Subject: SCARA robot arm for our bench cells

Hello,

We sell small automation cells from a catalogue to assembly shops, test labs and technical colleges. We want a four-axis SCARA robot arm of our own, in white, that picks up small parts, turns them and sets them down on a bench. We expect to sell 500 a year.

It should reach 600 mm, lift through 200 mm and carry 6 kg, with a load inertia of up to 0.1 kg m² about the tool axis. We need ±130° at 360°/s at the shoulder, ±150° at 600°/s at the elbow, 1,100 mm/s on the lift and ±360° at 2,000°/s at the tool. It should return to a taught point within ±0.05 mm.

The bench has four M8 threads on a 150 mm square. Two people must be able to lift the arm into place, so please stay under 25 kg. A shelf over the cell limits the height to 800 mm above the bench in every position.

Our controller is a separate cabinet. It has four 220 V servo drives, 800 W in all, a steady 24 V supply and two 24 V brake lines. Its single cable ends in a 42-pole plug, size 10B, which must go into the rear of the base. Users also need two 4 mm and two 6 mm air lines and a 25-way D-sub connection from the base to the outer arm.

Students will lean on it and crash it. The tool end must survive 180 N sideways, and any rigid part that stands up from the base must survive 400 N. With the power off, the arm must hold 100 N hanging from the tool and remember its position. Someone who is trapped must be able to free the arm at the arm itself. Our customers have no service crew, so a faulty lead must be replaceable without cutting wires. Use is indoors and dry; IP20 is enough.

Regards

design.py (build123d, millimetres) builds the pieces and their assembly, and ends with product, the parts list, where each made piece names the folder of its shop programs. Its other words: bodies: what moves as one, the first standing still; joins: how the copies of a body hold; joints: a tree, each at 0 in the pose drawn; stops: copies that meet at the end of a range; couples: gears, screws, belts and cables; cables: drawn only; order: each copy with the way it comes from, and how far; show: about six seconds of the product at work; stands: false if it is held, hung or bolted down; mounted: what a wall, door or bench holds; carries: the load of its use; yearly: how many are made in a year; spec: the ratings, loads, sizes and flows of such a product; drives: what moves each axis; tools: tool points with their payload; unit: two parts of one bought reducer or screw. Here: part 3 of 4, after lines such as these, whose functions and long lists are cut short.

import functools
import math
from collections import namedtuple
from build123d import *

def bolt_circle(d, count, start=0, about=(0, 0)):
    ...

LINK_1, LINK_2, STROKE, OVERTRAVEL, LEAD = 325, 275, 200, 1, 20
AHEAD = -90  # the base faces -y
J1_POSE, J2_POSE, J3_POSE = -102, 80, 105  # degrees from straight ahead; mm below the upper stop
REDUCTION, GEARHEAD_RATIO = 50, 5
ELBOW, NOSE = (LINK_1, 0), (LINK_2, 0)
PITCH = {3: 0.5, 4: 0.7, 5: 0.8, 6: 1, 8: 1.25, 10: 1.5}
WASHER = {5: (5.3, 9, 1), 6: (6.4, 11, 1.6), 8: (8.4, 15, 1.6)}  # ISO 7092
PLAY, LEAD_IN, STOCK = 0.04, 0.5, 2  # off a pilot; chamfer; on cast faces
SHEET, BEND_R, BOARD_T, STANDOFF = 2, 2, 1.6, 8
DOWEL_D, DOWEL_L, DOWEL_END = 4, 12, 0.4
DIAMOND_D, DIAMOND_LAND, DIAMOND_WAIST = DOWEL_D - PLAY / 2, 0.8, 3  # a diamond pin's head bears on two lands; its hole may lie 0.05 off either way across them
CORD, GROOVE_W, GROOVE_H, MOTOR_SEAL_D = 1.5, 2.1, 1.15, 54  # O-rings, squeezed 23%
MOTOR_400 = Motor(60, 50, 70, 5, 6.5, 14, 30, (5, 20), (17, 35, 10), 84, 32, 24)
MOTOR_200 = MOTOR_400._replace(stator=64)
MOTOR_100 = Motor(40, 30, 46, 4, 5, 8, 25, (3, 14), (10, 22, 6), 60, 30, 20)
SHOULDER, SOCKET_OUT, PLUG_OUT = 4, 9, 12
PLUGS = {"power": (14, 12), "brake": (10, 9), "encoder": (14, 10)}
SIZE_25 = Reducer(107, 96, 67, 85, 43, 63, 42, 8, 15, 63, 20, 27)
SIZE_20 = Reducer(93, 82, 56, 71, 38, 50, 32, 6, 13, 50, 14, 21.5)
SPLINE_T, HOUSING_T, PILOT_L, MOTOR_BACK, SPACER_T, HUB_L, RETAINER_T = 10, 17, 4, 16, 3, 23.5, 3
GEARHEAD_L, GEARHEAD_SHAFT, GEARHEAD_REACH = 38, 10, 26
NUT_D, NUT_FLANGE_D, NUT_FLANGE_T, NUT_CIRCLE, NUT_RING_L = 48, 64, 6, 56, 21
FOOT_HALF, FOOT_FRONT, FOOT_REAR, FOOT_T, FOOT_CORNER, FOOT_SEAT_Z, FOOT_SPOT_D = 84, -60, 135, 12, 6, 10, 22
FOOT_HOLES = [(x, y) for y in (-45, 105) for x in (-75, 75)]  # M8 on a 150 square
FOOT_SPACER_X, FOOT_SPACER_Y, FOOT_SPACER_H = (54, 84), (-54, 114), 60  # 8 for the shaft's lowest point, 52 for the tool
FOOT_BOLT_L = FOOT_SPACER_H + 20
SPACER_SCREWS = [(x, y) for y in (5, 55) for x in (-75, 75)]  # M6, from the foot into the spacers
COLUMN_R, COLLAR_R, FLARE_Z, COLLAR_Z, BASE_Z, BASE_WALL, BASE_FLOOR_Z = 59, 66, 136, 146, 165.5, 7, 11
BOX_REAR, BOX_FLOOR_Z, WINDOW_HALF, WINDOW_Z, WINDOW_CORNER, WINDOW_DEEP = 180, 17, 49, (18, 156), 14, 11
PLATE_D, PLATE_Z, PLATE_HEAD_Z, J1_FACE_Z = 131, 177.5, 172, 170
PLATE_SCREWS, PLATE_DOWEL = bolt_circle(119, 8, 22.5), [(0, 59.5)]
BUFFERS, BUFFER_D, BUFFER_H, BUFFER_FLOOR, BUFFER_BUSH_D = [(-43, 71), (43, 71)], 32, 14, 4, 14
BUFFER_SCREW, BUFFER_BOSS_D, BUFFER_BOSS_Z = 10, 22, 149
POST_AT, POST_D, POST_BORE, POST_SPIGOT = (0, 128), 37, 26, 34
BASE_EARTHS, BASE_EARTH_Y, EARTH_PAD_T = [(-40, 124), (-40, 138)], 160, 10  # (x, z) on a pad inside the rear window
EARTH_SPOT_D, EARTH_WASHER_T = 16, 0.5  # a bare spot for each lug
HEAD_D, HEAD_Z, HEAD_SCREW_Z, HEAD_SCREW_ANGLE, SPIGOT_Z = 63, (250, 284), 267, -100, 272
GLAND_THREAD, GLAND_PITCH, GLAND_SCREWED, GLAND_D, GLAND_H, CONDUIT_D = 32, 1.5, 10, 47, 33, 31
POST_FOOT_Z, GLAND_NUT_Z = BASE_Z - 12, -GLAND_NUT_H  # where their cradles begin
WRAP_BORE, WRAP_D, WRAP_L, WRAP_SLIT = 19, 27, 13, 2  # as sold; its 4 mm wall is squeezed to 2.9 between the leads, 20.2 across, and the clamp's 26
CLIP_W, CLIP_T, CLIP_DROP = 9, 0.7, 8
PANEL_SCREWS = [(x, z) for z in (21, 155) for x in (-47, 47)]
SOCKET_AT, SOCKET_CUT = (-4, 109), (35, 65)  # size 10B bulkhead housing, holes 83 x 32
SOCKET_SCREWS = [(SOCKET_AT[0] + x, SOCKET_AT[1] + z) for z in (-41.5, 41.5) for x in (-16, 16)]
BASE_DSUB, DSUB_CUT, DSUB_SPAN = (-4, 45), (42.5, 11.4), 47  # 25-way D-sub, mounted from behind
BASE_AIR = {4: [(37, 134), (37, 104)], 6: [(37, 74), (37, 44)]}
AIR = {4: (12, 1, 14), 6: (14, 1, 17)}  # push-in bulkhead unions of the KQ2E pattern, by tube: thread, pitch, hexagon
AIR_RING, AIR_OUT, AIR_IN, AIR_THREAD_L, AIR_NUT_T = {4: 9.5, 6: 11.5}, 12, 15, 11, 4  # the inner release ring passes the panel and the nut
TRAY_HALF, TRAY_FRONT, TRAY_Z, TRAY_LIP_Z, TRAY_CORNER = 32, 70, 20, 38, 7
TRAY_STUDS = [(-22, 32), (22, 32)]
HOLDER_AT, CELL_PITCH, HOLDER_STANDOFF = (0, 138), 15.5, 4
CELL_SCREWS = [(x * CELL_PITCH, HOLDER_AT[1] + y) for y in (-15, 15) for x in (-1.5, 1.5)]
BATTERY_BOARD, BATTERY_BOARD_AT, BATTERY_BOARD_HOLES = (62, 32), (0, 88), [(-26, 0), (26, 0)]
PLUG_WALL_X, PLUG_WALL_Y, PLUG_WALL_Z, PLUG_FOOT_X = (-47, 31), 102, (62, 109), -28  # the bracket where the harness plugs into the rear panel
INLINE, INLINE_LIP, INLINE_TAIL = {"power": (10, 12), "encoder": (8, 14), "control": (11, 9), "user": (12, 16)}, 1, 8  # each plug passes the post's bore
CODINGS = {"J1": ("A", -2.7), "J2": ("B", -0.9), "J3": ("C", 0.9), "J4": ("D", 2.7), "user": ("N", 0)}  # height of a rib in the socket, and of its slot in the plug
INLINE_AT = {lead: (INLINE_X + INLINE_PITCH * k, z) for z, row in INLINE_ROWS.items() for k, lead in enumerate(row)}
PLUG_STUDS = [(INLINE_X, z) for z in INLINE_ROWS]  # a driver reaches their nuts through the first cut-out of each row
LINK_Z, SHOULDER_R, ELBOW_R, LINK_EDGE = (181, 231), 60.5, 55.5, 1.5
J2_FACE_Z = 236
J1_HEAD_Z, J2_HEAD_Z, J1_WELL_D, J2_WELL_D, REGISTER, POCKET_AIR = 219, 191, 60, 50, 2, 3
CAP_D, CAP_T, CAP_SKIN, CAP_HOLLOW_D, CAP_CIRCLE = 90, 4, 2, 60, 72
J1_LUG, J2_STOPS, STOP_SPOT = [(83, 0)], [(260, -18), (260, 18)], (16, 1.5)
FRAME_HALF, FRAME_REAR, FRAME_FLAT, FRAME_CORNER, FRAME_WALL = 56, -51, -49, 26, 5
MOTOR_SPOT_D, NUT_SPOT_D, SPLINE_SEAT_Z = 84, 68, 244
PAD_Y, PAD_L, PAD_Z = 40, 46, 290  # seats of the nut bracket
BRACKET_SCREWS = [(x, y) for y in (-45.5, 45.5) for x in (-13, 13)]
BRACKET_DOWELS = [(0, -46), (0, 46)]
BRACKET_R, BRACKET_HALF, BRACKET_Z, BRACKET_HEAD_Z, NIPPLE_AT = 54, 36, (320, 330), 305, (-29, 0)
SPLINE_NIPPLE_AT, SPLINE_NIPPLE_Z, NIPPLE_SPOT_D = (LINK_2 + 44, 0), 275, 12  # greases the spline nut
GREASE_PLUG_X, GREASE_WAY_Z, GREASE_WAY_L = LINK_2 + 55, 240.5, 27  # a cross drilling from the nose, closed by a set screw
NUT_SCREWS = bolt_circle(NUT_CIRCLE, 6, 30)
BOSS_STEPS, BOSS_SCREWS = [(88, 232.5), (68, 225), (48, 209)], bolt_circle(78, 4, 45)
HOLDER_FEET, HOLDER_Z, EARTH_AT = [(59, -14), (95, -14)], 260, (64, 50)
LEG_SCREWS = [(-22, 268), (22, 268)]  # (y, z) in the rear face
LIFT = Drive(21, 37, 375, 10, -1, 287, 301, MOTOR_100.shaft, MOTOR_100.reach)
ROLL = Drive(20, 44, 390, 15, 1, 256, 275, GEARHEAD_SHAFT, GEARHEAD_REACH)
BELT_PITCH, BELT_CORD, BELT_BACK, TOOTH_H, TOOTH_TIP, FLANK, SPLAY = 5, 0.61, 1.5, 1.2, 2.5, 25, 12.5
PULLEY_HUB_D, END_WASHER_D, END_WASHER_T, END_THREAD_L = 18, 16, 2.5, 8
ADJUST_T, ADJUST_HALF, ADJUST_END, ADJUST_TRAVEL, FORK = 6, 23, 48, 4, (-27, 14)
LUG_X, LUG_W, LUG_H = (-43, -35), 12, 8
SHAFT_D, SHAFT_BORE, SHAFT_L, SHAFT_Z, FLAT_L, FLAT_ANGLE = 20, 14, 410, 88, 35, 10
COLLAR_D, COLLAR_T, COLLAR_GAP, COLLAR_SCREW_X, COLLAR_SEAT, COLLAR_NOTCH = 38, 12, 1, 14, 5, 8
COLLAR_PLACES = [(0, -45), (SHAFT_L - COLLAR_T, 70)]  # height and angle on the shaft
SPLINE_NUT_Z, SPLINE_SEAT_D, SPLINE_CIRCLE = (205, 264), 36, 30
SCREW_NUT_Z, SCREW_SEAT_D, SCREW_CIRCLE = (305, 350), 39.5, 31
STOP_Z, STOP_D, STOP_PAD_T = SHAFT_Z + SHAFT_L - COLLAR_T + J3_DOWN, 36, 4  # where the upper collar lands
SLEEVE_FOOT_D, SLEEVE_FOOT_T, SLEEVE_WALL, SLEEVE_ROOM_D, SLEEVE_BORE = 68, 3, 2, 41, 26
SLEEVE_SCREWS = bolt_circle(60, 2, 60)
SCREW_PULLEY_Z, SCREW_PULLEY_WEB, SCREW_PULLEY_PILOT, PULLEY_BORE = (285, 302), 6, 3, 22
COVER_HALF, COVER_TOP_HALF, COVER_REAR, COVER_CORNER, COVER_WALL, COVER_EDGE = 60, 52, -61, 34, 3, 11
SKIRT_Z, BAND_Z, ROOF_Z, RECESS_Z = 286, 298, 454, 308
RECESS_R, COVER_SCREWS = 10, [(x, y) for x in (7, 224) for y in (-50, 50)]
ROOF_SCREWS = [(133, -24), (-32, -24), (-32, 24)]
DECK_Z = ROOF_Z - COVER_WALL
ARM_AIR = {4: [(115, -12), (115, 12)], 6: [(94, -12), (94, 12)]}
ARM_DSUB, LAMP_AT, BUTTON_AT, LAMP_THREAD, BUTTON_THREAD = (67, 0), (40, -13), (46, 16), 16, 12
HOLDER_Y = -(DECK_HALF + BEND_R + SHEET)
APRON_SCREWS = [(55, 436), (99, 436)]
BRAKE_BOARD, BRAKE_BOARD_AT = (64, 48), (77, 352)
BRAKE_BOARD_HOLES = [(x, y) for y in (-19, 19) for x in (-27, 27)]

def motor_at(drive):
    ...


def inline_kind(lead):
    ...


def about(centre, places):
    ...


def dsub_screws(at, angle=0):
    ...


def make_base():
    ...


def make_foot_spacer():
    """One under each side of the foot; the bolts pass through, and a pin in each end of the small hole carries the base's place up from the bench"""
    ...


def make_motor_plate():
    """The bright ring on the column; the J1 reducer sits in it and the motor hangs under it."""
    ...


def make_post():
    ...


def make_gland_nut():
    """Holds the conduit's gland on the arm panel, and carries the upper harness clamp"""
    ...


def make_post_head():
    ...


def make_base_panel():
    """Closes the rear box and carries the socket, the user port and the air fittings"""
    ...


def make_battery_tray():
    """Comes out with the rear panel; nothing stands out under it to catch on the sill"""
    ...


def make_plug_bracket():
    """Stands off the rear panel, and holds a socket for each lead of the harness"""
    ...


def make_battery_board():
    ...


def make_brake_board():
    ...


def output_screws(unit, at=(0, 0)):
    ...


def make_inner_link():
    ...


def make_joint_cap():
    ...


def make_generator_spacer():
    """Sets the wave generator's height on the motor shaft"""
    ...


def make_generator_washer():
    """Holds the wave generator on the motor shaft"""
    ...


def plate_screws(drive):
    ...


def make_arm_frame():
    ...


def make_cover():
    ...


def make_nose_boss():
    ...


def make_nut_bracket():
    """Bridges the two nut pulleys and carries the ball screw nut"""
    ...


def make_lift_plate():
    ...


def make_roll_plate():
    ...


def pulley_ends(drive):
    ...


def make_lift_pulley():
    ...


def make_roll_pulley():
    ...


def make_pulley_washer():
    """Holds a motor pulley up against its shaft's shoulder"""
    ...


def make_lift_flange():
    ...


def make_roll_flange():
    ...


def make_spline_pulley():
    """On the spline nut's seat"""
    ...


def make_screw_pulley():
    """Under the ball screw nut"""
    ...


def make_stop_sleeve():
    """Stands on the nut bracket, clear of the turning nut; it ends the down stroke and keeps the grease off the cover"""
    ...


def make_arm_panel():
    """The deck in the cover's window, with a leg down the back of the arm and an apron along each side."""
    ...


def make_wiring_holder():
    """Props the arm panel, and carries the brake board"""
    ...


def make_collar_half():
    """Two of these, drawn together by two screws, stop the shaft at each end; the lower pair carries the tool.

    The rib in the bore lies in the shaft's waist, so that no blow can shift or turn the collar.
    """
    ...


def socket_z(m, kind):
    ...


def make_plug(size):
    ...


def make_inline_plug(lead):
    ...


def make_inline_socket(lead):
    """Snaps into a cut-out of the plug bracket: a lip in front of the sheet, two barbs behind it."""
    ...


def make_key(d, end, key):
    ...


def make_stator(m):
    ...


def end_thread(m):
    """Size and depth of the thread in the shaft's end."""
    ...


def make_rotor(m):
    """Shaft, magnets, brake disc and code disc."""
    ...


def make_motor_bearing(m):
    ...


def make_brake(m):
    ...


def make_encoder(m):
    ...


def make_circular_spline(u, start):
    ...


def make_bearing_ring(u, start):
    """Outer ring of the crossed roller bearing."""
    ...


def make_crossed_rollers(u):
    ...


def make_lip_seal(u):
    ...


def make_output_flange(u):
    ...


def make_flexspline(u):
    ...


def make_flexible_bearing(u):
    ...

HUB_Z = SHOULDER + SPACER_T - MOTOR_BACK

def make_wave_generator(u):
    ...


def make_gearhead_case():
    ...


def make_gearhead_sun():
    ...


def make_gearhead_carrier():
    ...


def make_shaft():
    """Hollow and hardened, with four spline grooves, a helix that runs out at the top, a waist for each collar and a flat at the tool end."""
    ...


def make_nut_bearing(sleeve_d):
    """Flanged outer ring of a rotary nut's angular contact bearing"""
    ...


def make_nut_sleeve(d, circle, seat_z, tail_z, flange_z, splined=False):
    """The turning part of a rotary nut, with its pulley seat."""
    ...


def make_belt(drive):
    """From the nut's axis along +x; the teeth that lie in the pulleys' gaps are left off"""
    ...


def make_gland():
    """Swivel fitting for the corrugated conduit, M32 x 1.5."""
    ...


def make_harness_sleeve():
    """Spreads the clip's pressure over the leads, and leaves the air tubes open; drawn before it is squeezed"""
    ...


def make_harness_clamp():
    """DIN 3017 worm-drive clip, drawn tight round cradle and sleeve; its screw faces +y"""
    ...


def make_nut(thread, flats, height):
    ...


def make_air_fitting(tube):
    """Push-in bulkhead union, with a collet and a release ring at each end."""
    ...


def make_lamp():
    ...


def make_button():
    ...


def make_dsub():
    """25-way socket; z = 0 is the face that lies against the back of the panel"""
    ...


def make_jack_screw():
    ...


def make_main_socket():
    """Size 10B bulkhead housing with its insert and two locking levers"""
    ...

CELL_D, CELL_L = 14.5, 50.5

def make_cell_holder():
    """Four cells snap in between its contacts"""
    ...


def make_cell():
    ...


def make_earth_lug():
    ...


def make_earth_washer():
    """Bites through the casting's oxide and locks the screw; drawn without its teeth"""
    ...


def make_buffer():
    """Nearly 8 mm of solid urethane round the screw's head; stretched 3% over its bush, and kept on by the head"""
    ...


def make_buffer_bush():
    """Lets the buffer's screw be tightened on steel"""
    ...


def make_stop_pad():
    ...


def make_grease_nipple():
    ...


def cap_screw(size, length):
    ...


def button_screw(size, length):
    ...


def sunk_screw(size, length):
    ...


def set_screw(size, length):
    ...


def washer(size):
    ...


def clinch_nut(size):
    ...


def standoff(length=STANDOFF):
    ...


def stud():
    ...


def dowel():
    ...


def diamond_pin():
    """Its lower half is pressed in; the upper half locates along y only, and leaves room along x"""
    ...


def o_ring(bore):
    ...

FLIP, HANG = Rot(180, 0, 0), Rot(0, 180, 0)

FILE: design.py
TABLE = Pos(0, 0, FOOT_BOLT_L - FOOT_SEAT_Z)  # the base's sole; the foot bolts reach down through the spacers into the bench
INNER = TABLE * Rot(0, 0, AHEAD + J1_POSE)
OUTER = INNER * Pos(*ELBOW) * Rot(0, 0, J2_POSE)
QUILL = OUTER * Pos(*NOSE)
UNIT_1, UNIT_2 = TABLE * Pos(0, 0, J1_FACE_Z), OUTER * Pos(0, 0, J2_FACE_Z) * FLIP
OUTPUT_1, OUTPUT_2 = INNER * Pos(0, 0, J1_FACE_Z), INNER * Pos(*ELBOW, J2_FACE_Z) * FLIP
INPUT_1 = UNIT_1 * Rot(0, 0, 90)
MOTOR_1, MOTOR_2 = INPUT_1 * Pos(0, 0, -MOTOR_BACK), UNIT_2 * Pos(0, 0, -MOTOR_BACK)
MOTOR_3, GEARHEAD = (OUTER * Pos(*motor_at(drive), drive.plate_z + ADJUST_T) * HANG for drive in (LIFT, ROLL))
MOTOR_4 = GEARHEAD * Pos(0, 0, -GEARHEAD_L)
MOTORS = {"J1": (MOTOR_1, MOTOR_400), "J2": (MOTOR_2, MOTOR_200), "J3": (MOTOR_3, MOTOR_100), "J4": (MOTOR_4, MOTOR_100)}
PULLEY_3, PULLEY_4 = (OUTER * Pos(*motor_at(drive), drive.belt_z - 1) * Rot(0, 0, 180) for drive in (LIFT, ROLL))
SHAFT = QUILL * Pos(0, 0, SHAFT_Z) * Rot(0, 0, FLAT_ANGLE)
COLLARS = [SHAFT * Pos(0, 0, z) * Rot(0, 0, turn + half) for z, turn in COLLAR_PLACES for half in (0, 180)]
POST = TABLE * Pos(*POST_AT)
SPAN = OUTER.position - POST.position
ARCH_ANGLE = math.degrees(math.atan2(SPAN.Y, SPAN.X))
ARCH = POST * Rot(0, 0, ARCH_ANGLE)
POST_HEAD = POST * Rot(0, 0, HEAD_SCREW_ANGLE)
GLAND_NUT = OUTER * Pos(0, 0, DECK_Z - SHEET)
CLAMPS = [POST * Pos(0, 0, POST_FOOT_Z - CLIP_DROP), GLAND_NUT * Pos(0, 0, GLAND_NUT_Z - CLIP_DROP)]
PANEL = TABLE * Location(Plane.XZ.offset(-BOX_REAR - SHEET))  # z = 0 is the outside, +z points in
WALL = OUTER * Location(Plane.XZ.offset(-HOLDER_Y))  # the wiring holder's inner face, +z points out
BACK = OUTER * Location(Plane.YZ.offset(FRAME_FLAT))
SIDEWAYS = Rot(0, 90, 0)
CELLS_Z = TRAY_Z + HOLDER_STANDOFF
MOUTHS = {lead: TABLE * Pos(x, PLUG_WALL_Y - INLINE_LIP, z) * Rot(0, 0, -90) for lead, (x, z) in INLINE_AT.items()}
PULLEY_ENDS = [frame * Pos(0, 0, pulley_ends(drive)[0]) * FLIP for frame, drive in ((PULLEY_3, LIFT), (PULLEY_4, ROLL))]
EARTHS = [*(PANEL * Pos(*p, BOX_REAR + SHEET - BASE_EARTH_Y) * FLIP for p in BASE_EARTHS), OUTER * Pos(*EARTH_AT, RECESS_Z - COVER_WALL) * Rot(0, 0, -135)]


def at(frame, places, z, turn=Location()):
    return [frame * Pos(*p, z) * turn for p in places]


def bearing_places(frame, m):
    return [frame * Pos(0, 0, z) for z in (-2 - m.bearing[2], -m.stator)]


def plug_places(kind):
    return [frame * Pos(m.side / 2 + SOCKET_OUT, 0, socket_z(m, kind)) for frame, m in MOTORS.values()]


def flange_places(frame, drive):
    return [frame * FLIP, frame * Pos(0, 0, drive.width + 2)]


def copies(places, piece):
    return [place * piece for place in places]


if __name__ == "__main__":
    J1_CIRCLE, J2_CIRCLE, SMALL_CIRCLE = bolt_circle(SIZE_25.circle, 8), bolt_circle(SIZE_20.circle, 8, 22.5), bolt_circle(MOTOR_100.circle, 4, 45)
    BIG_CIRCLE, CAP_SCREWS = bolt_circle(MOTOR_400.circle, 4, 45), bolt_circle(CAP_CIRCLE, 2, 90)
    CAPS = [INNER * Pos(0, 0, LINK_Z[1] - CAP_T), INNER * Pos(*ELBOW, LINK_Z[0] + CAP_T) * FLIP]
    BATTERY_POSTS, BRAKE_POSTS = about(BATTERY_BOARD_AT, BATTERY_BOARD_HOLES), about(BRAKE_BOARD_AT, BRAKE_BOARD_HOLES)
    ADJUSTERS = [place for drive in (LIFT, ROLL) for place in at(OUTER, plate_screws(drive), drive.plate_z + ADJUST_T)]
    assembly = Compound(children=[
        TABLE * make_base(),  # Base-1
        *copies([TABLE, TABLE * Pos(0, sum(FOOT_SPACER_Y), 0) * Rot(0, 0, 180)], make_foot_spacer()),  # Foot spacer
        *copies(at(TABLE, SPACER_SCREWS, FOOT_SEAT_Z), cap_screw(6, 20)),  # Spacer screw
        *copies(at(TABLE, FOOT_HOLES, FOOT_SEAT_Z), cap_screw(8, FOOT_BOLT_L)),  # Foot bolt
        *copies(at(TABLE, BUFFERS, BASE_Z), make_buffer()),  # J1 buffer
        *copies(at(TABLE, BUFFERS, BASE_Z), make_buffer_bush()),  # Buffer bush
        *copies(at(TABLE, BUFFERS, BASE_Z + BUFFER_FLOOR), cap_screw(BUFFER_SCREW, 20)),  # Buffer screw
        # shoulder
        TABLE * make_motor_plate(),  # Motor plate-1
        *copies(at(TABLE, PLATE_DOWEL, BASE_Z - DOWEL_L / 2), dowel()),  # Plate dowel
        *copies(at(TABLE, PLATE_SCREWS, PLATE_HEAD_Z), cap_screw(5, 16)),  # Plate screw
        MOTOR_1 * make_stator(MOTOR_400),  # J1 stator-1
        MOTOR_1 * make_rotor(MOTOR_400),  # J1 rotor-1
        MOTOR_1 * make_brake(MOTOR_400),  # J1 brake-1
        MOTOR_1 * make_encoder(MOTOR_400),  # J1 encoder-1
        *copies(bearing_places(MOTOR_1, MOTOR_400), make_motor_bearing(MOTOR_400)),  # J1 motor bearing
        *copies(at(MOTOR_1, BIG_CIRCLE, -MOTOR_400.flange, FLIP), cap_screw(5, 12)),  # J1 motor screw
        UNIT_1 * make_circular_spline(SIZE_25, 0),  # J1 circular spline-1
        UNIT_1 * make_bearing_ring(SIZE_25, 0),  # J1 bearing ring-1
        UNIT_1 * make_crossed_rollers(SIZE_25),  # J1 crossed rollers-1
        UNIT_1 * make_lip_seal(SIZE_25),  # J1 lip seal-1
        OUTPUT_1 * make_output_flange(SIZE_25),  # J1 output flange-1
        OUTPUT_1 * make_flexspline(SIZE_25),  # J1 flexspline-1
        INPUT_1 * make_wave_generator(SIZE_25),  # J1 wave generator-1
        INPUT_1 * make_flexible_bearing(SIZE_25),  # J1 generator bearing-1
        UNIT_1 * Pos(0, 0, -GROOVE_H / 2) * o_ring(SIZE_25.pilot),  # J1 O-ring-1
        *copies(at(UNIT_1, J1_CIRCLE, HOUSING_T), washer(5)),  # J1 housing washer
        *copies(at(UNIT_1, J1_CIRCLE, HOUSING_T + WASHER[5][2]), cap_screw(5, 30)),  # J1 housing screw
        *copies(at(INNER, output_screws(SIZE_25), J1_HEAD_Z), washer(8)),  # J1 output washer
        *copies(at(INNER, output_screws(SIZE_25), J1_HEAD_Z + WASHER[8][2]), cap_screw(8, 20)),  # J1 output screw
        # shared by shoulder and elbow
        *copies([motor * Pos(0, 0, GROOVE_H / 2) for motor in (MOTOR_1, MOTOR_2)], o_ring(MOTOR_SEAL_D)),  # Motor O-ring
        *copies([MOTOR_1, MOTOR_2], make_key(MOTOR_400.shaft, MOTOR_400.reach, MOTOR_400.key)),  # Generator key
        *copies([motor * Pos(0, 0, SHOULDER) for motor in (MOTOR_1, MOTOR_2)], make_generator_spacer()),  # Generator spacer
        *copies([unit * Pos(0, 0, HUB_Z + HUB_L) for unit in (UNIT_1, UNIT_2)], make_generator_washer()),  # Generator washer
        *copies([unit * Pos(0, 0, HUB_Z + HUB_L + RETAINER_T) for unit in (UNIT_1, UNIT_2)], cap_screw(5, 12)),  # Generator screw
        *copies([frame * Pos(u.dowel, 0, u.length + DOWEL_L / 2) * FLIP for frame, u in ((OUTPUT_1, SIZE_25), (OUTPUT_2, SIZE_20))], diamond_pin()),  # Output dowel
        # inner link
        INNER * make_inner_link(),  # Inner link-1
        *copies(CAPS, make_joint_cap()),  # Joint cap
        *copies([place for cap in CAPS for place in at(cap, CAP_SCREWS, CAP_T)], sunk_screw(4, 10)),  # Cap screw
        *copies(at(INNER, J1_LUG, LINK_Z[0], FLIP), cap_screw(10, 16)),  # J1 stop screw
        *copies(at(INNER, J2_STOPS, LINK_Z[1] - STOP_SPOT[1]), washer(8)),  # J2 stop washer
        *copies(at(INNER, J2_STOPS, LINK_Z[1] - STOP_SPOT[1] + WASHER[8][2]), cap_screw(8, 16)),  # J2 stop screw
        # elbow
        OUTER * make_arm_frame(),  # Arm frame-1
        MOTOR_2 * make_stator(MOTOR_200),  # J2 stator-1
        MOTOR_2 * make_rotor(MOTOR_200),  # J2 rotor-1
        MOTOR_2 * make_brake(MOTOR_200),  # J2 brake-1
        MOTOR_2 * make_encoder(MOTOR_200),  # J2 encoder-1
        *copies(bearing_places(MOTOR_2, MOTOR_200), make_motor_bearing(MOTOR_200)),  # J2 motor bearing
        *copies(at(MOTOR_2, BIG_CIRCLE, -MOTOR_200.flange, FLIP), cap_screw(5, 16)),  # J2 motor screw
        UNIT_2 * make_circular_spline(SIZE_20, 22.5),  # J2 circular spline-1
        UNIT_2 * make_bearing_ring(SIZE_20, 22.5),  # J2 bearing ring-1
        UNIT_2 * make_crossed_rollers(SIZE_20),  # J2 crossed rollers-1
        UNIT_2 * make_lip_seal(SIZE_20),  # J2 lip seal-1
        OUTPUT_2 * make_output_flange(SIZE_20),  # J2 output flange-1
        OUTPUT_2 * make_flexspline(SIZE_20),  # J2 flexspline-1
        UNIT_2 * make_wave_generator(SIZE_20),  # J2 wave generator-1
        UNIT_2 * make_flexible_bearing(SIZE_20),  # J2 generator bearing-1
        UNIT_2 * Pos(0, 0, -GROOVE_H / 2) * o_ring(SIZE_20.pilot),  # J2 O-ring-1
        *copies(at(UNIT_2, J2_CIRCLE, HOUSING_T), washer(5)),  # J2 housing washer
        *copies(at(UNIT_2, J2_CIRCLE, HOUSING_T + WASHER[5][2]), cap_screw(5, 30)),  # J2 housing screw
        *copies(at(INNER, output_screws(SIZE_20, ELBOW), J2_HEAD_Z, FLIP), washer(6)),  # J2 output washer
        *copies(at(INNER, output_screws(SIZE_20, ELBOW), J2_HEAD_Z - WASHER[6][2], FLIP), cap_screw(6, 20)),  # J2 output screw
        # lift
        OUTER * Pos(*motor_at(LIFT), LIFT.plate_z) * make_lift_plate(),  # Lift plate-1
        MOTOR_3 * make_stator(MOTOR_100),  # J3 stator-1
        MOTOR_3 * make_rotor(MOTOR_100),  # J3 rotor-1
        MOTOR_3 * make_brake(MOTOR_100),  # J3 brake-1
        MOTOR_3 * make_encoder(MOTOR_100),  # J3 encoder-1
        *copies(bearing_places(MOTOR_3, MOTOR_100), make_motor_bearing(MOTOR_100)),  # J3 motor bearing
        *copies(at(MOTOR_3, SMALL_CIRCLE, -MOTOR_100.flange, FLIP), cap_screw(4, 10)),  # J3 motor screw
        PULLEY_3 * make_lift_pulley(),  # Lift pulley-1
        *copies(flange_places(PULLEY_3, LIFT), make_lift_flange()),  # Lift flange
        QUILL * Pos(0, 0, LIFT.belt_z) * Rot(0, 0, 180 - LIFT.side * SPLAY) * make_belt(LIFT),  # Lift belt-1
        QUILL * make_screw_pulley(),  # Screw pulley-1
        *copies(at(QUILL, bolt_circle(SCREW_CIRCLE, 4, 45), SCREW_NUT_Z[0] - SCREW_PULLEY_WEB, FLIP), cap_screw(4, 12)),  # J3 pulley screw
        QUILL * make_nut_sleeve(SCREW_SEAT_D, SCREW_CIRCLE, *SCREW_NUT_Z, BRACKET_Z[0]),  # Ball screw nut-1
        QUILL * Pos(0, 0, BRACKET_Z[0]) * FLIP * make_nut_bearing(SCREW_SEAT_D),  # J3 nut bearing-1
        *copies(at(QUILL, NUT_SCREWS, BRACKET_Z[0] - NUT_FLANGE_T, FLIP), cap_screw(4, 14)),  # J3 flange screw
        QUILL * make_nut_bracket(),  # Nut bracket-1
        QUILL * Pos(*BRACKET_DOWELS[0], PAD_Z - DOWEL_L / 2) * dowel(),  # Bracket dowel-1
        QUILL * Pos(*BRACKET_DOWELS[1], PAD_Z - DOWEL_L / 2) * Rot(0, 0, 90) * diamond_pin(),  # Bracket diamond pin-1
        *copies(at(QUILL, BRACKET_SCREWS, BRACKET_HEAD_Z), cap_screw(5, 25)),  # Bracket screw
        QUILL * make_stop_sleeve(),  # Stop sleeve-1

        *copies(at(QUILL, SLEEVE_SCREWS, BRACKET_Z[1] + SLEEVE_FOOT_T), button_screw(3, 10)),  # Sleeve screw
        QUILL * Pos(0, 0, STOP_Z - STOP_PAD_T) * make_stop_pad(),  # Stop pad-1
        # roll
        OUTER * Pos(*motor_at(ROLL), ROLL.plate_z) * make_roll_plate(),  # Roll plate-1
        MOTOR_4 * make_stator(MOTOR_100),  # J4 stator-1
        MOTOR_4 * make_rotor(MOTOR_100),  # J4 rotor-1
        MOTOR_4 * make_brake(MOTOR_100),  # J4 brake-1
        MOTOR_4 * make_encoder(MOTOR_100),  # J4 encoder-1
        *copies(bearing_places(MOTOR_4, MOTOR_100), make_motor_bearing(MOTOR_100)),  # J4 motor bearing
        *copies(at(MOTOR_4, SMALL_CIRCLE, -MOTOR_100.flange, FLIP), cap_screw(4, 12)),  # J4 motor screw
        GEARHEAD * make_gearhead_case(),  # Gearhead case-1
        GEARHEAD * make_gearhead_sun(),  # Gearhead sun-1
        GEARHEAD * make_gearhead_carrier(),  # Gearhead carrier-1
        *copies(at(GEARHEAD, SMALL_CIRCLE, ADJUST_T), button_screw(4, 10)),  # Gearhead screw
        PULLEY_4 * make_roll_pulley(),  # Roll pulley-1
        *copies(flange_places(PULLEY_4, ROLL), make_roll_flange()),  # Roll flange
        QUILL * Pos(0, 0, ROLL.belt_z) * Rot(0, 0, 180 - ROLL.side * SPLAY) * make_belt(ROLL),  # Roll belt-1
        QUILL * make_spline_pulley(),  # Spline pulley-1
        *copies(at(QUILL, bolt_circle(SPLINE_CIRCLE, 4, 45), ROLL.belt_z + ROLL.width + 1), cap_screw(4, 14)),  # J4 pulley screw
        QUILL * make_nut_sleeve(SPLINE_SEAT_D, SPLINE_CIRCLE, *SPLINE_NUT_Z[::-1], SPLINE_SEAT_Z, splined=True),  # Ball spline nut-1
        QUILL * Pos(0, 0, SPLINE_SEAT_Z) * Rot(0, 0, 180) * make_nut_bearing(SPLINE_SEAT_D),  # J4 nut bearing-1
        *copies(at(QUILL, NUT_SCREWS, SPLINE_SEAT_Z + NUT_FLANGE_T), cap_screw(4, 12)),  # J4 flange screw
        OUTER * Pos(GREASE_PLUG_X, 0, GREASE_WAY_Z) * SIDEWAYS * set_screw(4, 5),  # Grease way plug-1
        # shared by lift and roll
        *copies([MOTOR_3, MOTOR_4, GEARHEAD * Pos((GEARHEAD_SHAFT - MOTOR_100.shaft) / 2, 0, GEARHEAD_REACH - MOTOR_100.reach)], make_key(MOTOR_100.shaft, MOTOR_100.reach, MOTOR_100.key)),  # Small key
        *copies([frame * Pos(PLAY / 4 - drive.bore / 2 - 8, 0, drive.width / 2 + 1) * Rot(0, -90, 0) for frame, drive in ((PULLEY_3, LIFT), (PULLEY_4, ROLL))], set_screw(3, 8)),  # Pulley set screw
        *copies(PULLEY_ENDS, make_pulley_washer()),  # Pulley washer
        *copies([end * Pos(0, 0, END_WASHER_T) for end in PULLEY_ENDS], sunk_screw(3, 10)),  # Pulley end screw
        *copies([QUILL * Pos(*NIPPLE_AT, BRACKET_Z[1]), OUTER * Pos(*SPLINE_NIPPLE_AT, SPLINE_NIPPLE_Z)], make_grease_nipple()),  # Grease nipple
        *copies(ADJUSTERS, washer(6)),  # Adjusting washer
        *copies([place * Pos(0, 0, WASHER[6][2]) for place in ADJUSTERS], cap_screw(6, 20)),  # Adjusting screw
        *copies([OUTER * Pos(*motor_at(drive), drive.plate_z) * Pos(LUG_X[0], 0, ADJUST_T / 2) * Rot(0, -90, 0) for drive in (LIFT, ROLL)], cap_screw(4, 25)),  # Tension screw
        # shaft
        SHAFT * make_shaft(),  # Shaft-1
        *copies(COLLARS, make_collar_half()),  # Collar half
        *copies([collar * Pos(COLLAR_SCREW_X, COLLAR_SEAT, COLLAR_T / 2) * Rot(-90, 0, 0) for collar in COLLARS], cap_screw(4, 12)),  # Collar screw
        QUILL * make_nose_boss(),  # Nose boss-1
        *copies(at(QUILL, BOSS_SCREWS, BOSS_STEPS[0][1], FLIP), sunk_screw(3, 10)),  # Boss screw
        # arm panel, wiring holder and cover
        OUTER * make_wiring_holder(),  # Wiring holder-1
        *copies(at(OUTER, HOLDER_FEET, HOLDER_Z + SHEET), button_screw(4, 10)),  # Holder screw
        *copies(at(WALL, BRAKE_POSTS, SHEET, FLIP), standoff()),  # Brake board standoff
        WALL * Pos(*BRAKE_BOARD_AT, SHEET - STANDOFF) * FLIP * make_brake_board(),  # Brake board-1
        *copies(at(WALL, BRAKE_POSTS, SHEET - STANDOFF - BOARD_T, FLIP), button_screw(3, 6)),  # Brake board screw
        OUTER * make_arm_panel(),  # Arm panel-1
        *copies(at(BACK, LEG_SCREWS, -SHEET, FLIP), button_screw(4, 8)),  # Leg screw
        *copies(at(WALL, APRON_SCREWS, -SHEET, FLIP), clinch_nut(4)),  # Apron nut
        *copies(at(WALL, APRON_SCREWS, SHEET), button_screw(4, 8)),  # Apron screw
        *copies(at(OUTER, ROOF_SCREWS, DECK_Z - SHEET, FLIP), clinch_nut(4)),  # Roof nut
        OUTER * Pos(*LAMP_AT, DECK_Z) * make_lamp(),  # Status lamp-1
        OUTER * Pos(*LAMP_AT, DECK_Z - SHEET) * FLIP * make_nut(LAMP_THREAD, 19, 3),  # Lamp nut-1
        OUTER * Pos(*BUTTON_AT, DECK_Z) * make_button(),  # Brake button-1
        OUTER * Pos(*BUTTON_AT, DECK_Z - SHEET) * FLIP * make_nut(BUTTON_THREAD, 14, 3),  # Button nut-1
        OUTER * make_cover(),  # Cover-1
        *copies(at(OUTER, COVER_SCREWS, RECESS_Z) + at(OUTER, ROOF_SCREWS, ROOF_Z), button_screw(4, 10)),  # Cover screw
        # conduit post
        POST * make_post(),  # Post-1
        POST_HEAD * make_post_head(),  # Post head-1
        POST_HEAD * Pos((POST_SPIGOT - PLAY) / 2 + 12, 0, HEAD_SCREW_Z) * SIDEWAYS * set_screw(4, 12),  # Head set screw-1
        *copies([POST * Pos(0, 0, HEAD_Z[1]), OUTER * Pos(0, 0, DECK_Z)], make_gland()),  # Conduit gland
        GLAND_NUT * make_gland_nut(),  # Gland nut-1
        *copies(CLAMPS, make_harness_sleeve()),  # Harness sleeve
        *copies(CLAMPS, make_harness_clamp()),  # Harness clamp
        # rear panel
        PANEL * make_base_panel(),  # Base panel-1
        *copies(at(PANEL, PANEL_SCREWS, 0, FLIP), button_screw(4, 8)),  # Panel screw
        PANEL * Pos(*SOCKET_AT) * FLIP * make_main_socket(),  # Main socket-1
        *copies(at(PANEL, SOCKET_SCREWS, SHEET), clinch_nut(4)),  # Socket nut
        *copies(at(PANEL, SOCKET_SCREWS, -4, FLIP), cap_screw(4, 10)),  # Socket screw
        *copies(at(PANEL, TRAY_STUDS + PLUG_STUDS, 0), stud()),  # Tray stud
        TABLE * make_battery_tray(),  # Battery tray-1
        TABLE * make_plug_bracket(),  # Plug bracket-1
        *copies(at(PANEL, TRAY_STUDS + PLUG_STUDS, 2 * SHEET), make_nut(3, 5.5, 2.4)),  # Tray nut
        MOUTHS["J1 power"] * make_inline_socket("J1 power"),  # Harness J1 power socket-1
        MOUTHS["J2 power"] * make_inline_socket("J2 power"),  # Harness J2 power socket-1
        MOUTHS["J3 power"] * make_inline_socket("J3 power"),  # Harness J3 power socket-1
        MOUTHS["J4 power"] * make_inline_socket("J4 power"),  # Harness J4 power socket-1
        MOUTHS["J1 encoder"] * make_inline_socket("J1 encoder"),  # Harness J1 encoder socket-1
        MOUTHS["J2 encoder"] * make_inline_socket("J2 encoder"),  # Harness J2 encoder socket-1
        MOUTHS["J3 encoder"] * make_inline_socket("J3 encoder"),  # Harness J3 encoder socket-1
        MOUTHS["J4 encoder"] * make_inline_socket("J4 encoder"),  # Harness J4 encoder socket-1
        MOUTHS["control"] * make_inline_socket("control"),  # Harness control socket-1
        MOUTHS["user"] * make_inline_socket("user"),  # Harness user socket-1
        MOUTHS["J1 power"] * make_inline_plug("J1 power"),  # Harness J1 power plug-1
        MOUTHS["J2 power"] * make_inline_plug("J2 power"),  # Harness J2 power plug-1
        MOUTHS["J3 power"] * make_inline_plug("J3 power"),  # Harness J3 power plug-1
        MOUTHS["J4 power"] * make_inline_plug("J4 power"),  # Harness J4 power plug-1
        MOUTHS["J1 encoder"] * make_inline_plug("J1 encoder"),  # Harness J1 encoder plug-1
        MOUTHS["J2 encoder"] * make_inline_plug("J2 encoder"),  # Harness J2 encoder plug-1
        MOUTHS["J3 encoder"] * make_inline_plug("J3 encoder"),  # Harness J3 encoder plug-1
        MOUTHS["J4 encoder"] * make_inline_plug("J4 encoder"),  # Harness J4 encoder plug-1
        MOUTHS["control"] * make_inline_plug("control"),  # Harness control plug-1
        MOUTHS["user"] * make_inline_plug("user"),  # Harness user plug-1
        *copies(at(TABLE, CELL_SCREWS, TRAY_Z), standoff(HOLDER_STANDOFF)),  # Cell holder nut
        TABLE * Pos(*HOLDER_AT, CELLS_Z) * make_cell_holder(),  # Cell holder-1
        *copies(at(TABLE, CELL_SCREWS, CELLS_Z + 2), button_screw(3, 5)),  # Cell holder screw
        *copies([TABLE * Pos(CELL_PITCH * (k - 1.5), HOLDER_AT[1] + CELL_L / 2, CELLS_Z + 4 + CELL_D / 2) * Rot(90, 0, 0) for k in range(4)], make_cell()),  # Lithium cell
        *copies(at(TABLE, BATTERY_POSTS, TRAY_Z), standoff()),  # Battery board standoff
        TABLE * Pos(*BATTERY_BOARD_AT, TRAY_Z + STANDOFF) * make_battery_board(),  # Battery board-1
        *copies(at(TABLE, BATTERY_POSTS, TRAY_Z + STANDOFF + BOARD_T), button_screw(3, 6)),  # Battery board screw
        # on both panels, and on every motor
        *copies(at(PANEL, BASE_AIR[4], 0, FLIP) + at(OUTER, ARM_AIR[4], DECK_Z), make_air_fitting(4)),  # Small air fitting
        *copies(at(PANEL, BASE_AIR[6], 0, FLIP) + at(OUTER, ARM_AIR[6], DECK_Z), make_air_fitting(6)),  # Large air fitting
        *copies(at(PANEL, BASE_AIR[4], SHEET) + at(OUTER, ARM_AIR[4], DECK_Z - SHEET, FLIP), make_nut(AIR[4][0], AIR[4][2], AIR_NUT_T)),  # Small fitting nut
        *copies(at(PANEL, BASE_AIR[6], SHEET) + at(OUTER, ARM_AIR[6], DECK_Z - SHEET, FLIP), make_nut(AIR[6][0], AIR[6][2], AIR_NUT_T)),  # Large fitting nut
        *copies([PANEL * Pos(*BASE_DSUB, SHEET) * FLIP, OUTER * Pos(*ARM_DSUB, DECK_Z - SHEET) * Rot(0, 0, 90)], make_dsub()),  # User port
        *copies(at(PANEL, dsub_screws(BASE_DSUB), 0, FLIP) + at(OUTER, dsub_screws(ARM_DSUB, 90), DECK_Z), make_jack_screw()),  # Jack screw
        *copies(plug_places("power"), make_plug(PLUGS["power"])),  # Power plug
        *copies(plug_places("brake"), make_plug(PLUGS["brake"])),  # Brake plug
        *copies(plug_places("encoder"), make_plug(PLUGS["encoder"])),  # Encoder plug
        *copies(EARTHS, make_earth_washer()),  # Earth washer
        *copies([spot * Pos(0, 0, EARTH_WASHER_T) for spot in EARTHS], make_earth_lug()),  # Earth lug
        *copies([spot * Pos(0, 0, EARTH_WASHER_T + 1) for spot in EARTHS], button_screw(4, 8)),  # Earth screw
    ])


# ================================================================ Product
def each(name, count, first=1):
    return [f"{name}-{k}" for k in range(first, first + count)]


def one(*names):
    return [f"{name}-1" for name in names]


def point(frame, *p):
    return [round(v, 3) for v in (frame * Pos(*p)).position]


def way(frame, *d):
    return [round(v, 6) for v in (frame * Pos(*d)).position - frame.position]


def inside(places, size, z0, z1, pitch=None):
    return [{"male": False, "d": size, "pitch": pitch or PITCH[size], "from": [*p, z0], "to": [*p, z1]} for p in places]


def outside(size, pitch, length):
    return [{"male": True, "d": size, "pitch": pitch, "from": [0, 0, 0], "to": [0, 0, -length]}]


def bought(name, material, finish, grams, threads=None):
    return {"bought": name, "material": material, "finish": finish, "grams": grams, **({"threads": threads} if threads else {})}


def lock_nut(size, pitch, height, grams, material="brass", finish="nickel"):
    return bought(f"lock nut M{size}x{pitch}", material, finish, grams, inside([(0, 0)], size, 0, height, pitch))


def servo(axis, m, rating, grams):
    name = f"AC servo motor 220 V {rating}, with shaft seal, 24 V brake and multi-turn absolute encoder"
    (stator, rotor, brake, encoder, bearing), (size, depth) = grams, end_thread(m)
    return {f"{axis} stator": bought(name, "steel", "black paint", stator),
            f"{axis} rotor": bought(name, "steel", "steel", rotor, inside([(0, 0)], size, m.reach, m.reach - depth)),
            f"{axis} brake": bought(name, "steel", "dark grey paint", brake),
            f"{axis} encoder": bought(name, "PBT-GF30", "black plastic", encoder),
            f"{axis} motor bearing": bought(name, "steel", "steel", bearing)}


def reducer(axis, u, size, grams):
    name = f"strain wave reducer size {size}, {REDUCTION}:1, with crossed roller bearing"
    parts = ("circular spline", "bearing ring", "crossed rollers", "output flange", "flexspline", "wave generator", "generator bearing")
    pieces = {f"{axis} {part}": bought(name, "steel", "blackened steel" if part in parts[:2] else "steel", g) for part, g in zip(parts, grams)}
    pieces[f"{axis} output flange"]["threads"] = inside(output_screws(u), u.out_screw, u.length, u.length - u.out_thick)
    return {**pieces, f"{axis} lip seal": bought(name, "rubber NBR", "black rubber", 4), f"{axis} O-ring": {"bought": f"ORING {u.pilot}x{CORD}", "material": "rubber NBR"}}


def connector(lead, part):
    rating = {"power": "4-pole 250 V 9 A", "encoder": "8-pole 50 V 3 A", "control": "6-pole 50 V 3 A", "user": "26-pole 50 V 1 A"}[inline_kind(lead)]
    code = "" if lead == "control" else f", coding {CODINGS[lead.split()[0]][0]}"
    return bought(f"keyed wire-to-wire {part} {rating}{code}", "PA6", "white plastic", 3)


def motor_case(axis):
    return one(f"{axis} stator", f"{axis} brake", f"{axis} encoder") + each(f"{axis} motor bearing", 2)


def reducer_housing(axis):
    return one(f"{axis} circular spline", f"{axis} bearing ring", f"{axis} crossed rollers", f"{axis} lip seal")


def reducer_output(axis):
    return one(f"{axis} output flange", f"{axis} flexspline")


def generator(axis):
    return one(f"{axis} wave generator", f"{axis} generator bearing")


def plugs(k):
    return [f"{kind.capitalize()} plug-{k}" for kind in PLUGS]


def inline(part):
    return [f"Harness {lead} {part}-1" for lead in INLINE_AT]


WHITE, CAST, ALLOY, SHEET_STEEL, FREE_STEEL = "white paint", "aluminium A356", "aluminium 6061-T6", "steel DC01", "free-cutting steel 11SMnPb30"
MADE = {"Base": (CAST, WHITE), "Inner link": (CAST, WHITE), "Arm frame": (CAST, WHITE), "Cover": ("ABS V0", "white plastic"),
        "Foot spacer": (ALLOY, WHITE),
        "Motor plate": ("steel C45", "chrome"), "Joint cap": (ALLOY, WHITE), "Nose boss": (ALLOY, WHITE), "Post": (ALLOY, WHITE), "Post head": (ALLOY, WHITE),
        "Generator spacer": (FREE_STEEL, "blackened steel"), "Generator washer": (FREE_STEEL, "blackened steel"), "Collar half": (FREE_STEEL, "chrome"),
        "Nut bracket": (ALLOY, "aluminium"), "Lift plate": ("mild steel S235", "zinc steel"), "Roll plate": ("mild steel S235", "zinc steel"),
        "Lift pulley": (ALLOY, "aluminium"), "Roll pulley": (ALLOY, "aluminium"), "Screw pulley": (ALLOY, "aluminium"), "Spline pulley": (ALLOY, "aluminium"),
        "Stop sleeve": (ALLOY, "aluminium"), "Lift flange": (ALLOY, "aluminium"), "Roll flange": (ALLOY, "aluminium"),
        "Base panel": (SHEET_STEEL, WHITE), "Arm panel": (SHEET_STEEL, WHITE), "Battery tray": (SHEET_STEEL, "zinc steel"), "Wiring holder": (SHEET_STEEL, "zinc steel"),
        "Plug bracket": (SHEET_STEEL, "zinc steel"), "Pulley washer": (FREE_STEEL, "blackened steel"), "Gland nut": (ALLOY, "aluminium"),
        "Brake board": ("FR4", "green plastic"), "Battery board": ("FR4", "green plastic")}
STANDARD = {"ISO4762 M4x10": ["J3 motor screw", "Socket screw"], "ISO4762 M4x12": ["J4 motor screw", "J3 pulley screw", "J4 flange screw", "Collar screw"],
            "ISO4762 M4x14": ["J4 pulley screw", "J3 flange screw"], "ISO4762 M4x25": ["Tension screw"],
            "ISO4762 M5x12": ["J1 motor screw", "Generator screw"], "ISO4762 M5x16": ["Plate screw", "J2 motor screw"], "ISO4762 M5x25": ["Bracket screw"],
            "ISO4762 M5x30": ["J1 housing screw", "J2 housing screw"], "ISO4762 M6x20": ["J2 output screw", "Adjusting screw", "Spacer screw"],
            "ISO4762 M8x16": ["J2 stop screw"], "ISO4762 M10x20": ["Buffer screw"], "ISO4762 M8x20": ["J1 output screw"], "ISO4762 M8x80": ["Foot bolt"], "ISO4762 M10x16": ["J1 stop screw"],
            "ISO7380 M3x6": ["Brake board screw", "Battery board screw"], "ISO7380 M3x5": ["Cell holder screw"], "ISO7380 M3x10": ["Sleeve screw"], "ISO4026 M4x5": ["Grease way plug"],
            "ISO7380 M4x8": ["Panel screw", "Apron screw", "Leg screw", "Earth screw"], "ISO7380 M4x10": ["Cover screw", "Holder screw", "Gearhead screw"],
            "ISO10642 M3x10": ["Boss screw", "Pulley end screw"], "ISO10642 M4x10": ["Cap screw"], "ISO4026 M3x8": ["Pulley set screw"], "ISO4026 M4x12": ["Head set screw"],
            f"ISO2338 {DOWEL_D}x{DOWEL_L}": ["Plate dowel", "Bracket dowel"], "ISO4032 M3": ["Tray nut"], "STUD M3x8": ["Tray stud"],
            f"STANDOFF M3x{HOLDER_STANDOFF}": ["Cell holder nut"], "CLINCH M4": ["Apron nut", "Roof nut", "Socket nut"],
            f"STANDOFF M3x{STANDOFF}": ["Brake board standoff", "Battery board standoff"]}
BRIGHT = {"Foot bolt", "Spacer screw", "J1 stop screw", "J2 stop screw", "Cap screw", "Cover screw", "Boss screw", "Head set screw", "Panel screw", "Leg screw", "Socket screw"}
SCREW_UNIT, SPLINE_UNIT = f"ball screw spline shaft {SHAFT_D} x {LEAD} x {SHAFT_L} with rotary ball screw nut", f"rotary ball spline nut {SHAFT_D}"
GEAR_UNIT = f"planetary gearbox size 40, {GEARHEAD_RATIO}:1, backlash under 3 arcmin"
PIECES = {
    **{name: {"folder": name.lower().replace(" ", "_"), "material": material, "finish": finish} for name, (material, finish) in MADE.items()},
    **{name: {"bought": size, **({"finish": "stainless steel"} if name in BRIGHT else {})} for size, names in STANDARD.items() for name in names},
    **{f"{name} washer": {"bought": f"small series washer ISO 7092 for M{size}", "material": "steel", "finish": "zinc steel"}
       for name, size in (("J1 housing", 5), ("J2 housing", 5), ("J2 output", 6), ("Adjusting", 6), ("J1 output", 8), ("J2 stop", 8))},
    **servo("J1", MOTOR_400, "400 W", (880, 360, 400, 90, 38)), **servo("J2", MOTOR_200, "200 W", (580, 250, 400, 90, 38)),
    **servo("J3", MOTOR_100, "100 W", (290, 110, 190, 45, 9)), **servo("J4", MOTOR_100, "100 W gearhead type", (290, 110, 190, 45, 9)),
    **reducer("J1", SIZE_25, 25, (430, 560, 19, 260, 60, 95, 60)), **reducer("J2", SIZE_20, 20, (330, 350, 15, 135, 38, 65, 35)),
    "Gearhead case": bought(GEAR_UNIT, "steel", "steel", 190, inside(bolt_circle(MOTOR_100.circle, 4, 45), 4, 0, -MOTOR_100.flange)
                            + inside(bolt_circle(MOTOR_100.circle, 4, 45), 4, -GEARHEAD_L, 8 - GEARHEAD_L)),
    "Gearhead sun": bought(GEAR_UNIT, "steel", "steel", 17), "Gearhead carrier": bought(GEAR_UNIT, "steel", "steel", 90, inside([(0, 0)], 3, GEARHEAD_REACH, GEARHEAD_REACH - END_THREAD_L)),
    "Shaft": bought(SCREW_UNIT, "steel", "steel", 490),
    "Ball screw nut": bought(SCREW_UNIT, "steel", "steel", 240, inside(bolt_circle(SCREW_CIRCLE, 4, 45), 4, SCREW_NUT_Z[0], SCREW_NUT_Z[0] + 9)),
    "J3 nut bearing": bought(SCREW_UNIT, "steel", "steel", 140),
    "Ball spline nut": bought(SPLINE_UNIT, "steel", "steel", 240, inside(bolt_circle(SPLINE_CIRCLE, 4, 45), 4, SPLINE_NUT_Z[1], SPLINE_NUT_Z[1] - 9)),
    "J4 nut bearing": bought(SPLINE_UNIT, "steel", "steel", 160),
    "Lift belt": bought(f"timing belt AT5 {LIFT.belt} x {LIFT.width}", "TPU", "black rubber", 13),
    "Roll belt": bought(f"timing belt AT5 {ROLL.belt} x {ROLL.width}", "TPU", "black rubber", 20),
    "Generator key": bought("parallel key DIN 6885 A 5x5x20", "steel", "steel", 4), "Small key": bought("parallel key DIN 6885 A 3x3x14", "steel", "steel", 1),  # as the motors' keyways take
    **{name: bought(f"hardened diamond locating pin {DOWEL_D} x {DOWEL_L}, shank m6, head {DIAMOND_D:g}", "steel", "steel", 1) for name in ("Output dowel", "Bracket diamond pin")},
    "J1 buffer": bought("counterbored urethane bumper 32 x 14 for M10, 95 Shore A", "TPU", "#e9e6dc rubber", 11),
    "Buffer bush": bought("steel spacer 10.5 x 14 x 4", "steel", "zinc steel", 2),
    "Motor O-ring": {"bought": f"ORING {MOTOR_SEAL_D}x{CORD}", "material": "rubber NBR"},
    "Harness sleeve": bought(f"silicone tubing {WRAP_BORE} x {WRAP_D}, 40 Shore A, cut {WRAP_L} long and slit", "silicone", "black rubber", 4),
    "Harness clamp": bought(f"worm-drive clip DIN 3017 20-32 x {CLIP_W}", "stainless steel 304", "stainless steel", 14),
    "Stop pad": bought("rubber buffer washer 22 x 36 x 4", "rubber NBR", "black rubber", 3),
    "Grease nipple": bought("grease nipple M5", "brass", "brass", 3, outside(5, PITCH[5], 5)),
    "Conduit gland": bought("swivel conduit gland M32x1.5", "PA6", "black plastic", 36, outside(GLAND_THREAD, GLAND_PITCH, GLAND_SCREWED)),
    "Status lamp": bought("LED panel indicator 24 V 0.5 W, M16", "PC", "#12985a plastic", 10, outside(LAMP_THREAD, 1, 12)), "Lamp nut": lock_nut(LAMP_THREAD, 1, 3, 3),
    "Brake button": bought("momentary push button 24 V 3 A, M12", "PC", "#f0c419 plastic", 7, outside(BUTTON_THREAD, 0.75, 12)), "Button nut": lock_nut(BUTTON_THREAD, 0.75, 3, 1.5),
    "Small air fitting": bought("push-in bulkhead union for 4 mm tube, M12x1", "brass", "nickel", 15, outside(*AIR[4][:2], AIR_THREAD_L)), "Small fitting nut": lock_nut(*AIR[4][:2], AIR_NUT_T, 2),
    "Large air fitting": bought("push-in bulkhead union for 6 mm tube, M14x1", "brass", "nickel", 21, outside(*AIR[6][:2], AIR_THREAD_L)), "Large fitting nut": lock_nut(*AIR[6][:2], AIR_NUT_T, 3),
    "User port": bought("D-sub socket 25-way", "steel", "nickel", 12, inside(dsub_screws((0, 0)), 3, 0, -6)),
    "Jack screw": bought("D-sub jack screw M3", "brass", "nickel", 1, outside(3, PITCH[3], 7)),
    "Main socket": bought("heavy-duty connector size 10B, 42 poles + PE, 250 V 10 A", "aluminium", "grey paint", 240),
    "Cell holder": bought("battery holder 4 x AA with four plus leads and a common minus", "PP", "black plastic", 22),
    "Lithium cell": bought("primary cell ER14505 3.6 V 2.4 Ah", "steel", "#5a3c96 plastic", 18),
    "Power plug": bought("keyed motor plug 4-pole 250 V 10 A", "PA6", "black plastic", 5), "Brake plug": bought("keyed brake plug 2-pole 24 V 3 A", "PA6", "black plastic", 3),
    "Encoder plug": bought("keyed encoder plug 7-pole", "PA6", "black plastic", 4), "Earth lug": bought("ring terminal M4 1.5 mm2", "copper", "tin", 1),
    "Earth washer": bought("serrated lock washer DIN 6798 A 4.3", "steel", "zinc steel", 0.2),
    **{f"Harness {lead} {part}": connector(lead, part) for lead in INLINE_AT for part in ("plug", "socket")},
}

UP, DOWN, REAR = [0, 0, 1], [0, 0, -1], [0, 1, 0]
INWARD, FORWARD, BACKWARD, LEFT, RIGHT = [0, -1, 0], way(OUTER, 1, 0, 0), way(OUTER, -1, 0, 0), way(OUTER, 0, 1, 0), way(OUTER, 0, -1, 0)

BODIES = {
    "base": ["Base-1"],
    "inner link": ["Inner link-1", "J1 stop screw-1", *reducer_output("J1"), *reducer_output("J2"), *each("Output dowel", 2), *each("Joint cap", 2), *each("Cap screw", 4),
                   *each("J2 stop washer", 2), *each("J2 stop screw", 2), *each("J1 output washer", 8), *each("J1 output screw", 8), *each("J2 output washer", 8), *each("J2 output screw", 8)],
    "outer arm": [*one("Arm frame", "Cover", "Nose boss", "Nut bracket", "Lift plate", "Roll plate", "Lift belt", "Roll belt", "Gearhead case", "J3 nut bearing", "J4 nut bearing",
                       "J2 O-ring", "Grease way plug", "Stop sleeve", "Stop pad", "Wiring holder", "Brake board", "Arm panel", "Status lamp", "Lamp nut", "Brake button", "Button nut", "Gland nut"),
                  *motor_case("J2"), *motor_case("J3"), *motor_case("J4"), *reducer_housing("J2"), *plugs(2), *plugs(3), *plugs(4), "Conduit gland-2", "User port-2",
                  "Earth washer-3", "Earth lug-3", "Earth screw-3", "Harness sleeve-2", "Harness clamp-2", "Motor O-ring-2",
                  *(copy for name in ("Small air fitting", "Large air fitting", "Small fitting nut", "Large fitting nut", "Jack screw") for copy in each(name, 2, 3)),
                  *(copy for name, count in {"J2 housing washer": 8, "J2 housing screw": 8, "J2 motor screw": 4, "J3 motor screw": 4, "J4 motor screw": 4, "Gearhead screw": 4,
                                             "J3 flange screw": 6, "J4 flange screw": 6, "Bracket dowel": 1, "Bracket diamond pin": 1, "Bracket screw": 4, "Adjusting washer": 6, "Adjusting screw": 6,
                                             "Tension screw": 2, "Boss screw": 4, "Holder screw": 2, "Brake board standoff": 4, "Brake board screw": 4, "Leg screw": 2,
                                             "Apron nut": 2, "Apron screw": 2, "Roof nut": 3, "Cover screw": 7, "Grease nipple": 2, "Sleeve screw": 2}.items() for copy in each(name, count))],
    "spline nut": ["Ball spline nut-1", "Spline pulley-1", *each("J4 pulley screw", 4)],
    "shaft": ["Shaft-1", *each("Collar half", 4), *each("Collar screw", 4)],
    "screw nut": ["Ball screw nut-1", "Screw pulley-1", *each("J3 pulley screw", 4)],
    **{f"J{k} rotor": [f"J{k} rotor-1", *generator(f"J{k}"), *(f"Generator {part}-{k}" for part in ("key", "spacer", "washer", "screw"))] for k in (1, 2)},
    "J3 rotor": ["J3 rotor-1", "Small key-1", "Lift pulley-1", "Pulley set screw-1", "Pulley washer-1", "Pulley end screw-1", *each("Lift flange", 2)],
    "J4 rotor": ["J4 rotor-1", "Small key-2", "Gearhead sun-1"],
    "gearhead output": ["Gearhead carrier-1", "Small key-3", "Roll pulley-1", "Pulley set screw-2", "Pulley washer-2", "Pulley end screw-2", *each("Roll flange", 2)],
}


def hinge(name, on, moves, frame, z, **more):
    return {"name": name, "type": "hinge", "on": on, "moves": moves, "at": point(frame, 0, 0, z), "axis": UP, **more}


# ---- Order of assembly
def put(names, side=None, travel=40):
    return {"put": [names] if isinstance(names, str) else names, **({"from": side, "travel": travel} if side else {})}


def group(name, *steps):
    return {"group": name, "steps": list(steps)}


def strain_wave_steps(k, out):
    """Motor, wave generator, O-ring and reducer go on their housing; out is the way that the output faces."""
    axis, back = f"J{k}", [-v for v in out]
    return [group(f"{axis} motor", put(motor_case(axis) + [f"{axis} rotor-1"]), put(f"Generator spacer-{k}", out), put(f"Generator key-{k}", way(MOTORS[axis][0], 1, 0, 0))),
            put(f"Motor O-ring-{k}", back, 80), put(f"@{axis} motor", back, 100), put(each(f"{axis} motor screw", 4), back, 160),
            put(generator(axis), out), put(f"Generator washer-{k}", out), put(f"Generator screw-{k}", out), put(f"{axis} O-ring-1", out),
            put(reducer_housing(axis) + reducer_output(axis), out), put(each(f"{axis} housing washer", 8), out), put(each(f"{axis} housing screw", 8), out, 60)]


def pulley_steps(name, k):
    return [group(f"{name} pulley", put(f"{name} pulley-1"), put(f"{name} flange-1", DOWN), put(f"{name} flange-2", UP)),
            put(f"@{name} pulley", DOWN), put(f"Pulley washer-{k}", DOWN), put(f"Pulley end screw-{k}", DOWN), put(f"Pulley set screw-{k}", FORWARD, 60)]


def earth_steps(count, first, side, travel):
    return [put(each(f"Earth {part}", count, first), side, travel) for part in ("washer", "lug", "screw")]


def fittings(first):
    return [each("Small air fitting", 2, first) + each("Large air fitting", 2, first), each("Small fitting nut", 2, first) + each("Large fitting nut", 2, first)]


def collar_steps(first):
    halves = (first, first + 1)
    return [put(f"Collar {part}-{k}", way(COLLARS[k - 1], 0, 1, 0)) for part in ("half", "screw") for k in halves]


# Screws of the drives, stops and collars, the set screws and the post go in with threadlocker.
# Each belt is looped on its motor pulley and goes in slack with that drive; it is listed as threaded in place
ORDER = [
    put("Base-1"), put(each("Foot spacer", 2), DOWN), put(each("Spacer screw", 4), UP, 190), put(each("Foot bolt", 4), UP, 190), put("Plate dowel-1", UP),
    group("shoulder drive", put("Motor plate-1"), *strain_wave_steps(1, UP)),
    put("@shoulder drive", UP, 170), put(each("Plate screw", 8), UP, 70),
    put(each("J1 buffer", 2), UP, 60), put(each("Buffer bush", 2), UP, 60), put(each("Buffer screw", 2), UP, 70),
    # The diamond pins are pressed into the bare link, with their lands across it, so that no press bears on a reducer.
    group("link", put("Inner link-1"), put("Output dowel-2", UP, 60), put("Output dowel-1", DOWN, 60),
          put("J1 stop screw-1", DOWN), put(each("J2 stop washer", 2), UP), put(each("J2 stop screw", 2), UP)),
    put("@link", UP, 60), put(each("J1 output washer", 8), UP), put(each("J1 output screw", 8), UP), put("Joint cap-1", UP), put(each("Cap screw", 2), UP),

    group("arm", put("Arm frame-1"), put(one("Bracket dowel", "Bracket diamond pin"), UP), put("Grease way plug-1", FORWARD), put("Grease nipple-2", UP),
          put(["J4 nut bearing-1", "Ball spline nut-1"], UP, 180), put(each("J4 flange screw", 6), UP, 150), put("Spline pulley-1", UP, 130), put(each("J4 pulley screw", 4), UP, 130),
          group("roll drive", put(one("Gearhead case", "Gearhead sun", "Gearhead carrier")), put("Small key-3", BACKWARD), put("Roll plate-1", DOWN), put(each("Gearhead screw", 4), DOWN),
                group("J4 motor", put(motor_case("J4") + ["J4 rotor-1"]), put("Small key-2", BACKWARD)), put("@J4 motor", UP), put(each("J4 motor screw", 4), UP, 130),
                *pulley_steps("Roll", 2)),
          put("@roll drive", UP, 130), {"put": ["Roll belt-1"], "in_place": "threaded"},
          put("Tension screw-2", BACKWARD), put(each("Adjusting washer", 3, 4), UP, 160), put(each("Adjusting screw", 3, 4), UP, 180),
          group("lift drive", put(motor_case("J3") + ["J3 rotor-1"]), put("Small key-1", BACKWARD), put("Lift plate-1", DOWN), put(each("J3 motor screw", 4), UP, 130),
                *pulley_steps("Lift", 1), {"put": ["Lift belt-1"], "in_place": "threaded"}),
          put("@lift drive", UP, 160),
          group("screw", put(one("Shaft", "Ball screw nut", "J3 nut bearing")), put("Nut bracket-1", UP, 220), put(each("J3 flange screw", 6), DOWN, 250),
                put("Screw pulley-1", DOWN, 230), put(each("J3 pulley screw", 4), DOWN, 230), put("Grease nipple-1", UP, 190),
                put("Stop sleeve-1", UP, 180), put(each("Sleeve screw", 2), UP, 180), put("Stop pad-1", UP, 130)),
          put("@screw", UP, 350), put(each("Bracket screw", 4), UP, 230),
          put("Tension screw-1", BACKWARD, 200), put(each("Adjusting washer", 3), UP, 200), put(each("Adjusting screw", 3), UP, 220),
          # Both belts are tensioned before the J2 motor stands in the driver's way.
          *strain_wave_steps(2, DOWN),
          put("Nose boss-1", DOWN, 160), put(each("Boss screw", 4), DOWN, 160), *collar_steps(1),
          group("holder", put("Wiring holder-1"), put(each("Brake board standoff", 4), RIGHT), put("Brake board-1", LEFT), put(each("Brake board screw", 4), LEFT)),
          put("@holder", UP, 250), put(each("Holder screw", 2), UP, 250)),
    put("@arm", UP, 160), put(each("J2 output washer", 8), DOWN), put(each("J2 output screw", 8), DOWN), put("Joint cap-2", DOWN), put(each("Cap screw", 2, 3), DOWN),
    put("Post-1", UP), put("Post head-1", UP), put("Head set screw-1", way(POST_HEAD, 1, 0, 0)), put("Conduit gland-1", UP),
    # The leads come finished and tested. On the bench their base ends are drawn, one at a time and the largest plug first,
    # up through the deck's gland and the conduit; the air tubes follow. The slit sleeve is closed round them all, and the clip drawn tight.
    group("deck", put("Arm panel-1"), put(each("Roof nut", 3), DOWN, 210), put(each("Apron nut", 2), LEFT, 20),
          put("Conduit gland-2", UP), put("Gland nut-1", DOWN, 210), put("Harness sleeve-2", DOWN, 210), put("Harness clamp-2", DOWN, 210),
          put(fittings(3)[0] + one("Status lamp", "Brake button"), UP),
          put(fittings(3)[1] + one("Lamp nut", "Button nut"), DOWN, 210), put("User port-2", DOWN, 210), put(each("Jack screw", 2, 3), UP)),
    put("@deck", UP, 260), put(each("Leg screw", 2), BACKWARD), put(each("Apron screw", 2), RIGHT),
    put(plugs(2), FORWARD, 20), put(plugs(3) + plugs(4), BACKWARD, 10), *earth_steps(1, 3, UP, 210),
    # The same ends go down the post in the same way, and out through the rear window. They are clamped without twist, with the arm straight ahead.
    *({"put": [f"Harness {part}-1"], "path": [[0, 0, -20], [0, 80, 0]]} for part in ("sleeve", "clamp")),
